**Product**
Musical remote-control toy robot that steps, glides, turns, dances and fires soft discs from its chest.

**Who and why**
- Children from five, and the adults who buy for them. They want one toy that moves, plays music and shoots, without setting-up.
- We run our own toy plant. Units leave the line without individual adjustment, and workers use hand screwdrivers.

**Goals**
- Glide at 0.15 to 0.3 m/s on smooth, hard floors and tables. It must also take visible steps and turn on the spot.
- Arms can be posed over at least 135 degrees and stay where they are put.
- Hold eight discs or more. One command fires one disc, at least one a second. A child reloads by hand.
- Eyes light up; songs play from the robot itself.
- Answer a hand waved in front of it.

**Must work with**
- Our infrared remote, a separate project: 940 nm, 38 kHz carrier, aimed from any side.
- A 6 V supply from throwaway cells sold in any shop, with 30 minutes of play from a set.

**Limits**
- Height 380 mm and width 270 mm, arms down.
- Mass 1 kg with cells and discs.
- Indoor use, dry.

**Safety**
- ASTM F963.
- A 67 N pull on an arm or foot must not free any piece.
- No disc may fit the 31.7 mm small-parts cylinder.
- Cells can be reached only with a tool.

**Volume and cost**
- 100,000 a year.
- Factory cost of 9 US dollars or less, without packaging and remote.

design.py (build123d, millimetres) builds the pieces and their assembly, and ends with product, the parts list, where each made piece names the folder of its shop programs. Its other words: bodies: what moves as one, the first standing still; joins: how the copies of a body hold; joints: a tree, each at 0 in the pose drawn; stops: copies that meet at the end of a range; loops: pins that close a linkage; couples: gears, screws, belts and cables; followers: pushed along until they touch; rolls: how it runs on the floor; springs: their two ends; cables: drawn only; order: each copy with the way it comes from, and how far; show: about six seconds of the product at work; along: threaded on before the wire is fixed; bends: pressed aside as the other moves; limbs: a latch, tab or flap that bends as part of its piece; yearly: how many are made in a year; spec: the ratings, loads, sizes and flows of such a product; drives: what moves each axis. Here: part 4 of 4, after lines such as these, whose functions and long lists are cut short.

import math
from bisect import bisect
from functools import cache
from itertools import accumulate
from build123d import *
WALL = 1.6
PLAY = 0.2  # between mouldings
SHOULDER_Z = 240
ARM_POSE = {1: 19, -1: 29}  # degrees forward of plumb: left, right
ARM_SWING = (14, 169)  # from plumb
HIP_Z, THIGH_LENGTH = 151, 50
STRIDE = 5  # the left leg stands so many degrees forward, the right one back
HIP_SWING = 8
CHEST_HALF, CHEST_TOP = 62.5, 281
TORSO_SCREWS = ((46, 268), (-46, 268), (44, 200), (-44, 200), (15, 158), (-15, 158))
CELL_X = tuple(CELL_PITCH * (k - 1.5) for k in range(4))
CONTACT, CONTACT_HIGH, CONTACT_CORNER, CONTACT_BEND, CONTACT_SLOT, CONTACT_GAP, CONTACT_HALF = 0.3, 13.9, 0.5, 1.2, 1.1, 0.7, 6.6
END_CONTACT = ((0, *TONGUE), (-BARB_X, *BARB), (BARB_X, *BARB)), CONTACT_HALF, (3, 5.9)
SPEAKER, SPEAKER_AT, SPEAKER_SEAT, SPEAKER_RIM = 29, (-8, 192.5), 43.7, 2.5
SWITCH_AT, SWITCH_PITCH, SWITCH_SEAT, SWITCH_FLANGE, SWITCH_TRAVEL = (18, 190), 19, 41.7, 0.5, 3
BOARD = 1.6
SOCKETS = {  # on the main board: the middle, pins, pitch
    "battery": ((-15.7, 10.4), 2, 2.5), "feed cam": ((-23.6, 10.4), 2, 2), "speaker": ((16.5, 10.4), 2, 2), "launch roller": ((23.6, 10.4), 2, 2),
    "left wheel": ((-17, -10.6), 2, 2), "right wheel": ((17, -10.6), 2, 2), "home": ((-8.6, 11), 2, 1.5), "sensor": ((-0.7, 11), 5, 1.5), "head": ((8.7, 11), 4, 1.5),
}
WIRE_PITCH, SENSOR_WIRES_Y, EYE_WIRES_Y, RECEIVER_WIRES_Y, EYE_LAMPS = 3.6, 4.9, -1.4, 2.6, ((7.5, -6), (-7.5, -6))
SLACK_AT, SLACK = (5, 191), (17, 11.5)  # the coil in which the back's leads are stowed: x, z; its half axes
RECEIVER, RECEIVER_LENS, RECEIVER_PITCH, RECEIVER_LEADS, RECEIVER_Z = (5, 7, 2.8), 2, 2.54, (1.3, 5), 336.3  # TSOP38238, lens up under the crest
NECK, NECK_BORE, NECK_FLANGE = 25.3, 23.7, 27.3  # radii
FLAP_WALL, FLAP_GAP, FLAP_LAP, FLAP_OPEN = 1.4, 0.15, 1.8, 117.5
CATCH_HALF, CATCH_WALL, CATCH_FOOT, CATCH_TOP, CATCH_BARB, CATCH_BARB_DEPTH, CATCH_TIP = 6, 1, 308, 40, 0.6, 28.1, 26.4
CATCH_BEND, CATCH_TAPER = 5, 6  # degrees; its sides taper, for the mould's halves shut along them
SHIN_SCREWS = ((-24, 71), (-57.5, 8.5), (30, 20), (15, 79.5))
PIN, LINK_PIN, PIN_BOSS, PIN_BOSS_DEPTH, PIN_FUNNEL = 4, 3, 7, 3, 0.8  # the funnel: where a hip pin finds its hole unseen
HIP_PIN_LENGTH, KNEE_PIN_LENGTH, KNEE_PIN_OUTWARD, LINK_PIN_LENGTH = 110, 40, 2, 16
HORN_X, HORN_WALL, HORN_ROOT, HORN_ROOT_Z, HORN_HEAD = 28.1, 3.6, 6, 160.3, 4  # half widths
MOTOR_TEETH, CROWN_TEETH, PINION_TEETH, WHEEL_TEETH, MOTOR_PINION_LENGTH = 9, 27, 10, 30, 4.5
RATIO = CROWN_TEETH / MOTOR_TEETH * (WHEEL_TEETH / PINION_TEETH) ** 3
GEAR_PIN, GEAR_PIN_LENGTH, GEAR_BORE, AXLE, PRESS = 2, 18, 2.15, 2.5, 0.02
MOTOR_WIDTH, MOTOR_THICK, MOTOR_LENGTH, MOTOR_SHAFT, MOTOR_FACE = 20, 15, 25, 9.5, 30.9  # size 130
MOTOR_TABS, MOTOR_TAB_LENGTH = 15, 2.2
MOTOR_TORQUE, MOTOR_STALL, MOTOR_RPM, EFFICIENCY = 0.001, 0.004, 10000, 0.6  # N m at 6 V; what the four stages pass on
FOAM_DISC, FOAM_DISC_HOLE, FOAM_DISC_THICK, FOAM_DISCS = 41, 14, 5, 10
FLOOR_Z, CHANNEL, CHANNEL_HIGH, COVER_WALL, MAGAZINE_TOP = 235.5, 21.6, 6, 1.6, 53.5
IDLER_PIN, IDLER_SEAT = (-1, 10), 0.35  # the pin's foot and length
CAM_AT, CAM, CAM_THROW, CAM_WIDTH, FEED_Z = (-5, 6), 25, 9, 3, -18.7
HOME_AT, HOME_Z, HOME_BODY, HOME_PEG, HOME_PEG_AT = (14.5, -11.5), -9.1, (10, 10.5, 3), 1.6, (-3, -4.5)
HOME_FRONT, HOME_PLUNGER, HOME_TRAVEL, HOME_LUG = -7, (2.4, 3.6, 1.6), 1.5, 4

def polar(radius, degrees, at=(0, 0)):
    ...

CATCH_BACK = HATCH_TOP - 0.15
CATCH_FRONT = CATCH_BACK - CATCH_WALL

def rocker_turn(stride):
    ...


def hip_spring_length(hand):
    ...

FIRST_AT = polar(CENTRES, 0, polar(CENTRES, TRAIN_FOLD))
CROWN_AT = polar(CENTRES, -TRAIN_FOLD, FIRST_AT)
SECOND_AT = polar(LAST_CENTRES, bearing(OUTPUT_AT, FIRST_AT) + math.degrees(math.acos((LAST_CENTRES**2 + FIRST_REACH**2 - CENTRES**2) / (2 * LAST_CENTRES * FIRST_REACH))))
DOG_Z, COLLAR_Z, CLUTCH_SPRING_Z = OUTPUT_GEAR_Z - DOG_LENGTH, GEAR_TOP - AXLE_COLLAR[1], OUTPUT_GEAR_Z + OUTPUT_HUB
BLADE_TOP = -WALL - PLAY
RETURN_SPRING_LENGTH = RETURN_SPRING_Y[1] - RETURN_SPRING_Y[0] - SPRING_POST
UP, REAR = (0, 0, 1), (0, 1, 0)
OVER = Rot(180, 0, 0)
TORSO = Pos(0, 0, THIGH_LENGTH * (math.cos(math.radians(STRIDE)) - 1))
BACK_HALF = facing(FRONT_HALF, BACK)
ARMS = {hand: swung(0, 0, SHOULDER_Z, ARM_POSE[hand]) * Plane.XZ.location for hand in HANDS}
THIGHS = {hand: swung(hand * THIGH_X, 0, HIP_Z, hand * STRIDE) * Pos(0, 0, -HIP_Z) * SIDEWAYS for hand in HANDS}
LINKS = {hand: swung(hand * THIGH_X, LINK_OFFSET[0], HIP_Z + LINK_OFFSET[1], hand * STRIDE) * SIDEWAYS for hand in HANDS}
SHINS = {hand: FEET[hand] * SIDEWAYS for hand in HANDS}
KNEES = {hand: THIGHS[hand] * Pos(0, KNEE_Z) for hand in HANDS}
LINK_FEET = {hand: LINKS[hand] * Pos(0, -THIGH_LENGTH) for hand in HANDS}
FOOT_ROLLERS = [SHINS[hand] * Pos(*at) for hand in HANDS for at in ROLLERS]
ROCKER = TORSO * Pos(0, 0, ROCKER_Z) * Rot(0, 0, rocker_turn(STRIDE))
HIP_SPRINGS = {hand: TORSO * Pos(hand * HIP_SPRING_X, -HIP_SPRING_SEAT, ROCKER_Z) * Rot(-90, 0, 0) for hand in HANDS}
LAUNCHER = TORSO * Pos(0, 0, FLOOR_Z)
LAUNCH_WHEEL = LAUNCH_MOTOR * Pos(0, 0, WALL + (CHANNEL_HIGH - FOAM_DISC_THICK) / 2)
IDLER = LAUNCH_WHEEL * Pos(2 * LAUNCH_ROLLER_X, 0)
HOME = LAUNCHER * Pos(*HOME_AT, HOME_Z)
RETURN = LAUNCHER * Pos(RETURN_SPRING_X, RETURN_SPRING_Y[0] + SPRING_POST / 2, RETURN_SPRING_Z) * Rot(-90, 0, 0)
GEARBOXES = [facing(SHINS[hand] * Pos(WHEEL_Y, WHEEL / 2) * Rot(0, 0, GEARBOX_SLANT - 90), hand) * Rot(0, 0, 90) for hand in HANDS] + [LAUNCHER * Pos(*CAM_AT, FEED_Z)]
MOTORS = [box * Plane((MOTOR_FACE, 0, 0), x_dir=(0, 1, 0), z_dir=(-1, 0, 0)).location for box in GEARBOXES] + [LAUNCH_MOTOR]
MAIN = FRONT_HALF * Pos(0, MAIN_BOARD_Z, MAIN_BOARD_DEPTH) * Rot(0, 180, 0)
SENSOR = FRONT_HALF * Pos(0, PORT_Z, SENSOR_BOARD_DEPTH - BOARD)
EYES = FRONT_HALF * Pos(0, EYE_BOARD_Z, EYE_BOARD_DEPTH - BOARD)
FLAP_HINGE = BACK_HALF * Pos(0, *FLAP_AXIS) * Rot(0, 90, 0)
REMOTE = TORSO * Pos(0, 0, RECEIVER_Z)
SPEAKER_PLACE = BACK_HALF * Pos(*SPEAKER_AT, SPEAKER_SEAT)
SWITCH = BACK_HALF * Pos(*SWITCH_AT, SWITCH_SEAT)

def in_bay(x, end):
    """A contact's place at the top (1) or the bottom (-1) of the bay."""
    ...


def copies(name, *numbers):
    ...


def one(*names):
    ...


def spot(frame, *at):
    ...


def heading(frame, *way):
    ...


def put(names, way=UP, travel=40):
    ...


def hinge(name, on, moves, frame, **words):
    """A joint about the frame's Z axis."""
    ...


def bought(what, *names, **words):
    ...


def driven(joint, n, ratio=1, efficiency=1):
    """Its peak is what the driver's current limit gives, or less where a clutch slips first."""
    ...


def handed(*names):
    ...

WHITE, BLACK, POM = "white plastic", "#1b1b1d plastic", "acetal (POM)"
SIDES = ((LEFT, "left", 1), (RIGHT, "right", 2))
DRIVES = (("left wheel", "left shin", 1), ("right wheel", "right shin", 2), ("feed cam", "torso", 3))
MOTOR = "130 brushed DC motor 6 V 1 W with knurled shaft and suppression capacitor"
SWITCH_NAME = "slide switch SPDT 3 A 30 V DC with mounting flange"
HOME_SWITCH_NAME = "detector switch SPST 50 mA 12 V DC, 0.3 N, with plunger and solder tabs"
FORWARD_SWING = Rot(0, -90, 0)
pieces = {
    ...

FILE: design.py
    **bought(f"ISO2338 {PIN}x{KNEE_PIN_LENGTH}", "Knee pin"),
    **bought(f"ISO2338 {LINK_PIN}x{LINK_PIN_LENGTH}", "Link pin", "Rocker pin"),
    **bought(f"ISO2338 {GEAR_PIN}x{GEAR_PIN_LENGTH}", "Gear pin", "Roller pin"),
    **bought(f"steel hinge pin {GEAR_PIN} x {GEAR_PIN_LENGTH} with one knurled end", "Flap pin", material="steel", finish="nickel"),
    **bought(f"ISO2338 {GEAR_PIN}x{IDLER_PIN[1]}", "Idler pin"),
    **bought("CELL AA", "Cell", grams=23, finish="nickel"),
    **bought(MOTOR, "Motor", material="steel", finish="zinc steel", grams=12),
    **bought(MOTOR, "Motor rotor", material="steel", finish="steel", grams=5),
    **bought("speaker 29 mm 32 ohm 0.5 W", "Speaker", material="steel", finish="black plastic", grams=6),
    **bought(SWITCH_NAME, "Power switch", material="steel", finish="nickel", grams=1),
    **bought(SWITCH_NAME, "Switch slider", material="PA6", finish="black plastic", grams=0.2),
    **bought(HOME_SWITCH_NAME, "Home switch", material="PA6", finish="black plastic", grams=0.4),
    **bought(HOME_SWITCH_NAME, "Home plunger", material=POM, finish=WHITE, grams=0.05),
    **bought("infrared receiver TSOP38238, 38 kHz, 3.3 V", "Remote receiver", material="PC", finish="black plastic", grams=0.3),
}
bodies = {"torso": one("Torso front")}
joins, joints, stops, loops, couples, springs, bends = [], [], [], [], [], [], []
order = []

# ---------------------------------------------------------------- gearboxes
for (drive, on, n), box, can in zip(DRIVES, GEARBOXES, MOTORS):
    first, second = copies("Compound gear", 2 * n - 1, 2 * n)
    output, crown, pinion, rotor = (f"{name}-{n}" for name in ("Output gear", "Crown gear", "Motor pinion", "Motor rotor"))
    axle, hub = (f"Wheel axle-{n}", f"Drive wheel-{n}") if n < 3 else one("Cam axle", "Feed cam")
    pins, case_screws = copies("Gear pin", 3 * n - 2, 3 * n - 1, 3 * n), copies("Case screw", 2 * n - 1, 2 * n)
    stages = ((f"{drive} second gear", [second], box * Pos(*SECOND_AT)), (f"{drive} first gear", [first], box * Pos(*FIRST_AT)), (f"{drive} crown gear", [crown], box * Pos(*CROWN_AT)), (f"{drive} rotor", [pinion, rotor], can))
    bodies.setdefault(on, []).extend([f"Gearbox lid-{n}", f"Gearbox base-{n}", f"Motor-{n}", *pins, *case_screws, *copies("Mounting screw", 2 * n - 1, 2 * n)])
    dog, clutch_spring = f"Clutch dog-{n}", f"Clutch spring-{n}"
    bodies[drive] = [output, dog, clutch_spring, axle, hub]  # as one while the clutch holds
    springs.append({"copy": clutch_spring, "from": [drive, spot(box, 0, 0, CLUTCH_SPRING_Z)], "to": [drive, spot(box, 0, 0, COLLAR_Z)]})
    joins += [[dog, axle, "press"], [hub, axle, "press"], [pinion, rotor, "press"]]
    joints.append(hinge(drive, on, drive, box))
    ahead = drive
    for stage, members, frame in stages:
        bodies[stage] = members
        joints.append(hinge(stage, on, stage, frame))
        ratio = CROWN_TEETH / MOTOR_TEETH if rotor in members else WHEEL_TEETH / PINION_TEETH
        couples.append({"follows": stage, "drive": ahead, "ratio": -ratio, "between": [members[0], bodies[ahead][0]]})
        ahead = stage
    out = heading(box, 0, 0, 1)
    steps = [
        {"group": f"motor {n}", "steps": [{"put": [f"Motor-{n}", rotor]}, put(pinion, heading(can, 0, 0, 1), 10)]},
        {"group": f"axle {n}", "steps": [{"put": [axle]}, *(put(name, heading(box, 0, 0, -1), 20) for name in (clutch_spring, output, dog))]},
    ]
    if n < 3:
        bodies[drive].append(f"Drive tyre-{n}")
        joins.append([f"Drive tyre-{n}", hub, "press"])
        steps.append({"group": f"wheel {n}", "steps": [{"put": [hub]}, put(f"Drive tyre-{n}", heading(box, 0, 0, -1), 12)]})
    inside = (pins, crown, f"@motor {n}", f"@axle {n}", second, first, f"Gearbox lid-{n}", case_screws, f"@wheel {n}" if n < 3 else hub)
    order += [*steps, {"group": f"gearbox {n}", "steps": [{"put": [f"Gearbox base-{n}"]}, *(put(names, out, 30) for names in inside)]}]

# ---------------------------------------------------------------- legs and arms
for hand, side, n in SIDES:
    named = side.title()
    thigh_outer, thigh_inner, shin_outer, shin_inner = one(*(f"{named} {name}" for name in ("thigh outer", "thigh inner", "shin outer", "shin inner")))
    rollers, roller_pins = copies("Foot roller", 2 * n - 1, 2 * n), copies("Roller pin", 2 * n - 1, 2 * n)
    shin_fasteners, inward = copies("Shin screw", *(len(SHIN_SCREWS) * n - k for k in range(len(SHIN_SCREWS)))), (-hand, 0, 0)
    bodies[f"{side} thigh"] = [thigh_outer, thigh_inner, f"Thigh screw-{n}"]
    bodies[f"{side} link"] = [f"Leg link-{n}"]
    bodies[f"{side} shin"] += [shin_outer, shin_inner, f"Knee pin-{n}", f"Link pin-{n}", *roller_pins, *shin_fasteners]
    swing = [-HIP_SWING - hand * STRIDE, HIP_SWING - hand * STRIDE]
    joints += [
        # The hips have no drive: the wheels swing the legs, gear drag holds them, and two springs centre them when the robot is lifted
        hinge(f"{side} hip", "torso", f"{side} thigh", THIGHS[hand] * Pos(0, HIP_Z) * OVER, range=swing, holds_by="load"),
        hinge(f"{side} knee", f"{side} thigh", f"{side} shin", KNEES[hand], range=swing),
        hinge(f"{side} link", "torso", f"{side} link", LINKS[hand] * OVER, range=swing),
    ]
    loops.append({"between": [f"{side} link", f"{side} shin"], "at": spot(LINK_FEET[hand]), "axis": [1, 0, 0]})
    stops += [{"joint": f"{side} hip", "at": at, "between": [thigh_inner, shell]} for at, shell in zip(swing, one("Torso front", "Torso back"))]
    springs.append({"copy": f"{named} hip spring-1", "from": ["torso", spot(HIP_SPRINGS[hand])], "to": ["rocker", spot(HIP_SPRINGS[hand], 0, 0, hip_spring_length(hand))]})
    for end, roller, place in zip(("toe", "heel"), rollers, FOOT_ROLLERS[2 * n - 2:]):
        roller_tyre = roller.replace("Foot roller", "Roller tyre")
        bodies[f"{side} {end} roller"] = [roller, roller_tyre]
        joins.append([roller_tyre, roller, "press"])
        order.append({"group": f"{side} {end} roller", "steps": [{"put": [roller]}, put(roller_tyre, heading(place, 0, 0, -1), 14)]})
        joints.append(hinge(f"{side} {end} roller", f"{side} shin", f"{side} {end} roller", place))
    order.append({"group": f"{side} thigh", "steps": [{"put": [thigh_outer]}, *(put(name, inward) for name in (f"Leg link-{n}", thigh_inner, f"Thigh screw-{n}"))]})
    inside = (f"@gearbox {n}", copies("Mounting screw", 2 * n - 1, 2 * n), [f"Knee pin-{n}", f"Link pin-{n}", *roller_pins], f"@{side} toe roller", f"@{side} heel roller", f"@{side} thigh", shin_inner, shin_fasteners)
    order.append({"group": f"{side} leg", "steps": [{"put": [shin_outer]}, *(put(names, inward, 70) for names in inside)]})

    upper, fore, hand_halves = (one(f"{named} {name} front", f"{named} {name} back") for name in ("upper arm", "forearm", "fist"))
    upper_fasteners, fore_fasteners = copies("Upper arm screw", 2 * n - 1, 2 * n), copies("Forearm screw", 2 * n - 1, 2 * n)
    ring, detent, behind = f"Shoulder ring-{n}", f"Shoulder detent-{n}", heading(ARMS[hand], 0, 0, -1)
    bodies[f"{side} arm"] = [*upper, *fore, *hand_halves, *upper_fasteners, *fore_fasteners, f"Fist screw-{n}", f"Forearm disc-{n}", ring]
    joins.append([ring, upper[0], "press"])
    swing = [end - ARM_POSE[hand] for end in ARM_SWING]
    joints.append(hinge(f"{side} shoulder", "torso", f"{side} arm", TORSO * Pos(hand * CHEST_HALF, 0, SHOULDER_Z) * FORWARD_SWING, range=swing, holds_by=[detent, ring]))
    stops += [{"joint": f"{side} shoulder", "at": at, "between": [ring, "Torso front-1"]} for at in swing]
    bends.append([detent, ring])
    order += [
        {"group": f"{side} fist", "steps": [{"put": hand_halves[:1]}, put(hand_halves[1], behind), put(f"Fist screw-{n}", behind)]},
        {"group": f"{side} upper arm", "steps": [{"put": upper[:1]}, put(upper[1], behind, 60), put(upper_fasteners, behind, 60), put(ring, inward, 12)]},
        {"group": f"{side} arm", "steps": [{"put": fore[:1]}, *(put(names, behind, 70) for names in (f"@{side} fist", f"@{side} upper arm", f"Forearm disc-{n}", fore[1], fore_fasteners))]},
    ]

bodies.update({"rocker": one("Rocker"), "pusher": one("Pusher"), "launch roller": ["Motor rotor-4", *one("Launch roller", "Launch tyre")], "idler": one("Idler roller")})
bodies.update({"disc": one("Foam disc"), "stack": copies("Foam disc", *range(2, FOAM_DISCS + 1)), "flap": one("Hatch flap"), "slider": one("Switch slider"), "plunger": one("Home plunger")})
joins += [["Launch roller-1", "Motor rotor-4", "press"], ["Launch tyre-1", "Launch roller-1", "press"]]  # all tyres are stretched on and driven by ribs
joins += [[pin, "Hip frame-1", "press"] for pin in (*copies("Hip pin", 1, 2), "Rocker pin-1")] + [["Flap pin-1", "Helmet back-1", "press"]]
joins += [["Visor-1", "Helmet front-1", "glue"], ["Crest-1", "Helmet front-1", "glue"], ["Remote receiver-1", "Helmet back-1", "glue"]]
joins += [[f"Foam disc-{n + 1}", f"Foam disc-{n}", "rests"] for n in range(2, FOAM_DISCS)]
joints += [
    # The rocker only turns; its slide is the end play on its pin
    {**hinge("rocker", "torso", "rocker", ROCKER), "type": "turn-slide", "range": {"slide": [-PLAY, PLAY], "turn": [round(rocker_turn(end) - rocker_turn(STRIDE), 1) for end in (-HIP_SWING, HIP_SWING)]}},
    hinge("launch roller", "torso", "launch roller", LAUNCH_WHEEL),
    hinge("idler", "torso", "idler", IDLER),
    hinge("flap", "torso", "flap", FLAP_HINGE, range=[0, FLAP_OPEN], after={"hatch catch": CATCH_BEND}, holds_by=one("Hatch flap", "Helmet back")),
    {"name": "home", "type": "slide", "on": "torso", "moves": "plunger", "at": spot(HOME, 0, HOME_FRONT, -HOME_BODY[2] / 2), "axis": [0, -1, 0], "range": [0, HOME_TRAVEL]},
    {"name": "pusher", "type": "slide", "on": "torso", "moves": "pusher", "at": spot(LAUNCHER, *CAM_AT, BLADE_TOP), "axis": [0, -1, 0], "range": [0, 2 * CAM_THROW]},
    # The pusher shoves the lowest disc into the rollers' pinch, the launch roller throws it, and the loose discs above drop into its place.
    {"name": "shot", "type": "slide", "on": "torso", "moves": "disc", "at": spot(LAUNCHER), "axis": [0, -1, 0], "range": [0, 150], "comes_out": True},
    {"name": "stack", "type": "slide", "on": "torso", "moves": "stack", "at": spot(LAUNCHER, 0, 0, MAGAZINE_TOP / 2), "axis": UP, "range": [0, FOAM_DISC_THICK], "lifts_off": True},
    {"name": "power", "type": "slide", "on": "torso", "moves": "slider", "at": spot(SWITCH), "axis": [0, 0, -1], "range": [0, SWITCH_TRAVEL], "holds_by": one("Switch slider", "Power switch")},
]
next(joint for joint in joints if joint["name"] == "feed cam")["after"] = {"shot": 150}
loops += [{"type": "slot", "between": ["rocker", f"{side} thigh"], "at": spot(ROCKER, hand * HORN_X, 0, 0), "axis": [0, 0, 1], "along": heading(ROCKER, 1, 0, 0)} for hand, side, _ in SIDES]
stops += [{"joint": "flap", "at": at, "between": ["Hatch flap-1", shell]} for at, shell in zip((0, FLAP_OPEN), one("Helmet back", "Torso back"))]
catch_box = [[-CATCH_HALF - 0.3, CATCH_FRONT - 0.3, CATCH_TIP - 0.3], [CATCH_HALF + 0.3, CATCH_BACK + 1, CATCH_TOP - WALL - 0.1]]
limbs = [{"name": "hatch catch", "of": "Hatch flap-1", "box": catch_box, "at": spot(BACK_HALF, 0, CATCH_BACK - CATCH_WALL / 2, CATCH_TOP - WALL), "axis": heading(BACK_HALF, -1, 0, 0), "range": [0, CATCH_BEND]}]
springs.append({"copy": "Return spring-1", "from": ["pusher", spot(RETURN)], "to": ["torso", spot(RETURN, 0, 0, RETURN_SPRING_LENGTH)]})

DOWN, AHEAD = (0, 0, -1), (0, -1, 0)
order += [
    {"group": "legs", "steps": [
        {"put": one("Hip frame")},
        put(copies("Hip pin", 1, 2), (1, 0, 0), 70),
        *(put(names, REAR, 30) for names in (one(*handed("hip spring")), "Rocker-1")),
        put("Rocker pin-1", UP, 20),
        *(put(f"@{side} leg", (hand, 0, 0), 50) for hand, side, _ in SIDES),
    ]},
    {"group": "helmet back", "steps": [{"put": one("Helmet back")}, put("Remote receiver-1", AHEAD, 15), put("Hatch flap-1", REAR, 25), put("Flap pin-1", (-1, 0, 0), 35)]},
    {"group": "head", "steps": [{"put": one("Helmet front")}, *(put(names, REAR, 50) for names in ("Visor-1", "Eye board-1", copies("Eye board screw", 1, 2), "@helmet back", copies("Helmet screw", 1, 2))), put("Crest-1", UP, 25)]},
    {"group": "launch wheel", "steps": [{"put": one("Launch roller")}, put("Launch tyre-1", DOWN, 10)]},
    {"group": "launcher", "steps": [
        {"put": one("Launcher plate")},
        {"put": one("Pusher"), "path": [[0, -52.9, 0], [0, 0, -20]]},
        *(put(names, DOWN) for names in ("Return spring-1", one("Home switch", "Home plunger"), "Home screw-1", "@gearbox 3", copies("Mounting screw", 5, 6), ["Motor-4", "Motor rotor-4"], "Motor cup-1", copies("Cup screw", 1, 2))),
        # The discs go in here; in use they are laid in through the hatch in the back of the head
        *(put(names, UP, 70) for names in ("@launch wheel", "Idler pin-1", "Idler roller-1", "Magazine-1", copies("Magazine screw", 1, 2, 3, 4), *copies("Foam disc", *range(1, FOAM_DISCS + 1)), "@head")),
    ]},
    {"group": "back", "steps": [
        {"put": one("Torso back")},
        put([*copies("Bridge contact", 1, 2, 3), *copies("End contact", 1, 2)], REAR, 25),
        *(put(names, AHEAD, 70) for names in ("Speaker-1", copies("Speaker washer", 1, 2), copies("Speaker screw", 1, 2), one("Power switch", "Switch slider"), copies("Switch screw", 1, 2))),
    ]},
    {"put": one("Torso front")},
    *(put(names, REAR, 100) for names in ("Sensor bezel-1", "Sensor board-1", copies("Sensor board screw", 1, 2), "Main board-1", copies("Main board screw", 1, 2), "@launcher", copies("Launcher screw", 1, 2))),
    *(put(names, REAR, 130) for names in (copies("Shoulder detent", 1, 2), "@left arm", "@right arm", "@legs")),
    *(put(names, REAR, 80) for names in ("@back", copies("Torso screw", *range(1, len(TORSO_SCREWS) + 1)), *copies("Cell", 1, 2, 3, 4), "Door washer-1")),
    {"put": one("Battery door"), "path": [[1.9, 0, 0], [0, 20, 0]]},
    put("Door screw-1", REAR, 20),
]


# ---------------------------------------------------------------- wiring
def row(frame, count, pitch, z, out, on="torso", bent=0):
    """Terminals in a row along the frame's X: for each, its place and the way that its wire leaves."""
    return [(on, spot(frame, pitch * (k - (count - 1) / 2), 0, z), heading(frame, 0, bent, out)) for k in range(count)]


def plug(name):
    """A socket's pins, from the first on."""
    at, pins, pitch = SOCKETS[name]
    return row(MAIN * Pos(*at), pins, -math.copysign(pitch, at[1]), BOARD, 1)


def behind(name):
    """A point from which a lead runs straight into that socket."""
    return spot(MAIN, *SOCKETS[name][0], 15)


def tabs(can, on="torso"):
    return row(can, 2, MOTOR_TABS, -MOTOR_LENGTH - MOTOR_TAB_LENGTH, -1, on)


def lead(starts, route, ends, colours=("red", "black"), d=0.9):
    """Wires that run side by side along a route. A point is (body, place), or a place in the torso."""
    route = [(p[0], Vector(p[1])) if isinstance(p[0], str) else ("torso", Vector(p)) for p in route]
    middles = [sum((Vector(at) for _, at, _ in terminals), Vector()) / len(terminals) for terminals in (starts, ends)]
    spine = [middles[0], *(at for _, at in route), middles[1]]
    ways = [((b - a).normalized() + (c - b).normalized()).normalized() for a, b, c in zip(spine, spine[1:], spine[2:])]
    side, sides, wires = Vector(starts[-1][1]) - Vector(starts[0][1]), [], []
    for way in ways:
        side -= way * side.dot(way)
        sides.append(side := side / max(side.length, 0.001))
    for k, (start, end, colour) in enumerate(zip(starts, ends, colours)):
        aside = (d + 0.05) * (k - (len(starts) - 1) / 2)
        through = [[on, [round(v, 2) for v in at + side * aside], [round(v, 3) for v in way]] for (on, at), side, way in zip(route, sides, ways)]
        wires.append({"d": d, "finish": f"{colour} plastic", "through": [list(start), *through, [*end[:2], [-v for v in end[2]]]]})
    return wires


def stowed(start, end, far, near):
    """The slack of a lead from the back, coiled in the waist: it is plugged in while the back lies open beside the front."""
    steps = abs(end - start) // 45
    turns = [polar(1, start + (end - start) * k / steps) for k in range(steps + 1)]
    return [(SLACK_AT[0] + SLACK[0] * u, far + (near - far) * k / steps, SLACK_AT[1] + SLACK[1] * v) for k, (u, v) in enumerate(turns)]


# Rails: 6 V, 1.1 A running and 2.4 A at its peak, from the four cells through the 3 A switch, a 3 A plug and the resettable fuse;
#   5 V, 160 mA at its peak, and 3.3 V, 60 mA, each from a regulator on the main board.
#   Wheel, feed and launch motors, 0.25 A each: one bridge each of two DRV8847, which hold them to 0.56 A, by their own leads.
#   The controller reads each bridge's shunt, and cuts a motor that has drawn more than 0.4 A for a second: stalled, or slipping its clutch.
#   Home switch of the feed: an input of the controller, which then brakes that motor by its bridge.
#   Speaker, 0.4 W: a PAM8301 amplifier on 5 V, fed from the controller's DAC.
#   Belly receiver and both emitters, by the sensor lead; remote receiver and eye lamps, by the head lead: pins of the controller, on 3.3 V.
#   There are no brakes, encoders or stop button: the slide switch cuts everything.
minus_tab, plus_tab = ([("torso", spot(in_bay(x, -1), 0, 0.5 - END_CONTACT[2][1], CONTACT / 2), AHEAD)] for x in (CELL_X[0], CELL_X[-1]))
switch_pins = row(SWITCH * Rot(0, 0, 90), 3, 3, -8.5, -1)
cables = [
    *lead(plus_tab, ((-21, 24, 205), (-19, 25, 197)), switch_pins[2:], ["red"], 1.2),
    *lead(switch_pins[1:2], ((-15.5, 28, 188), *stowed(225, 675, 26.5, 24), (17.5, 18, 190), (15.5, 10, 198.5), (14.5, 2, 201)), plug("battery")[:1], ["red"], 1.2),
    *lead(minus_tab, ((22.2, 24, 206.5), *stowed(0, -315, 22.5, 20.8), (21, 14, 199), (18.5, 8, 200.5), (17, 2, 201)), plug("battery")[1:], ["black"], 1.2),
    *lead(row(SPEAKER_PLACE * Pos(0, -10.5), 2, 6, -SPEAKER_RIM, -1), ((6, 35, 181), *stowed(225, -135, 32.5, 29.3), (-13, 23, 192), (-15.5, 14, 197), behind("speaker")), plug("speaker"), ("yellow", "green")),
    *lead(row(HOME * Pos(HOME_BODY[0] / 2, 0, -HOME_BODY[2] / 2) * Plane.YZ.location, 2, 3, 2.5, 1), ((26, -11.5, 220), (23, -11, 212), (14, -7.5, 205.8), (10.5, 1, 205.2), (9, 8.5, 203.5), behind("home")), plug("home"), ("white", "black")),
    *lead(row(REMOTE * Pos(0, 0.2 - RECEIVER_LEADS[0]), 3, RECEIVER_PITCH, 1 - RECEIVER_LEADS[1], -1), ((0, -2, 325), (0, -6, 318.5)), row(EYES * Pos(0, RECEIVER_WIRES_Y), 3, WIRE_PITCH, 0, -1), ("white", "black", "red")),
    *lead(tabs(MOTORS[2]), ((58.8, 6, 210.3), (52, 6, 205.5), (44, 6, 205.5), (31, 7, 203), behind("feed cam")), plug("feed cam")),
    *lead(tabs(MOTORS[3]), ((-32, -14.5, 199.5), (-34, 0, 199.5), (-29, 7, 200.5), behind("launch roller")), plug("launch roller")),
    *lead(row(SENSOR * Pos(0, SENSOR_WIRES_Y), 5, WIRE_PITCH, 0, -0.7, bent=1), ((0, -15.5, 207), (0, -11, 208), (-1, -5.5, 205.6), (-1, 4, 205.4), (-1, 13, 204.5), (-0.5, 19, 198), (-0.5, 12, 193), behind("sensor")), plug("sensor"), ("red", "white", "black", "blue", "green")),
]
for start, end, colour, y in zip(row(EYES * Pos(0, EYE_WIRES_Y), 4, WIRE_PITCH, 0, -1), plug("head"), ("white", "black", "red", "blue"), (-1.5, -0.5, 0.5, 1.5)):
    beside = -NECK_BORE + 0.6
    route = ((start[1][0] - 3, -5, 313), (-16, -1, 312.5), (-23, 0, 306), (beside, 0, 294), (beside, 0, 284), (beside, 0, 274), (-23.6, 0, 268), (-31, 0, 255), (-47, 0, 241), (-45, 1, 224), (-30, 8, 206), (-16, 9, 203.5))
    cables += lead([start], [*((u, v + y, w) for u, v, w in route), tuple(Vector(end[1]) + (0, 13, 0))], [end], [colour])
for (hand, side, _), can in zip(SIDES, MOTORS):
    thigh_way = [(f"{side} thigh", spot(THIGHS[hand], x, y, -hand * z)) for x, y, z in ((-8.5, 94, 0), (-7.5, 106, 0), (-1.5, 119, 0), (1, 136, 1), (1, 143, 8), (1, 143, 17))]
    pelvis_way = [(hand * x, y, z) for x, y, z in ((23, -2.2, 143.6), (21, -5, 150), (21.5, -1, 158), (21.5, 9, 161), (20, 14, 167), (17, 13, 175))]
    route = [(f"{side} shin", spot(SHINS[hand], -6, 85, -hand * 3)), *thigh_way, *pelvis_way, behind(f"{side} wheel")]
    cables += lead(tabs(can, f"{side} shin"), route, plug(f"{side} wheel"))

product = {
    "name": "Musical remote-control toy robot",
    "yearly": 100000,
    "pieces": pieces,
    "bodies": bodies,
    "joins": joins,
    "joints": joints,
    "stops": stops,
    "loops": loops,
    "couples": couples,
    "followers": [{"joint": "pusher", "between": one("Pusher", "Feed cam"), "toward": -1}, {"joint": "home", "between": one("Home plunger", "Pusher"), "toward": 1}],
    "limbs": limbs,
    "bends": bends,
    "springs": springs,
    "rolls": {"along": AHEAD, "wheels": [[f"{side} {wheel}", copy] for _, side, n in SIDES for wheel, copy in (("wheel", f"Drive tyre-{n}"), ("heel roller", f"Roller tyre-{2 * n}"))]},
    "drives": [*(driven(drive, n, RATIO, EFFICIENCY) for drive, _, n in DRIVES), driven("launch roller", 4)],
    "cables": cables,
    "order": order,
    "show": [
        {"light": True, "seconds": 0.5},
        {"move": {"left hip": -12, "roll": 40}, "seconds": 1},
        {"move": {"left hip": 2, "roll": 80}, "seconds": 1},
        {"move": {"left shoulder": 110, "right shoulder": 60}, "seconds": 1.5},
        {"move": {"launch roller": -720, "idler": 720, "feed cam": 180, "shot": 150}, "seconds": 1.5},
    ],
    "spec": {"size": [243, None, 345], "grams": 795, "volts": 6},
}
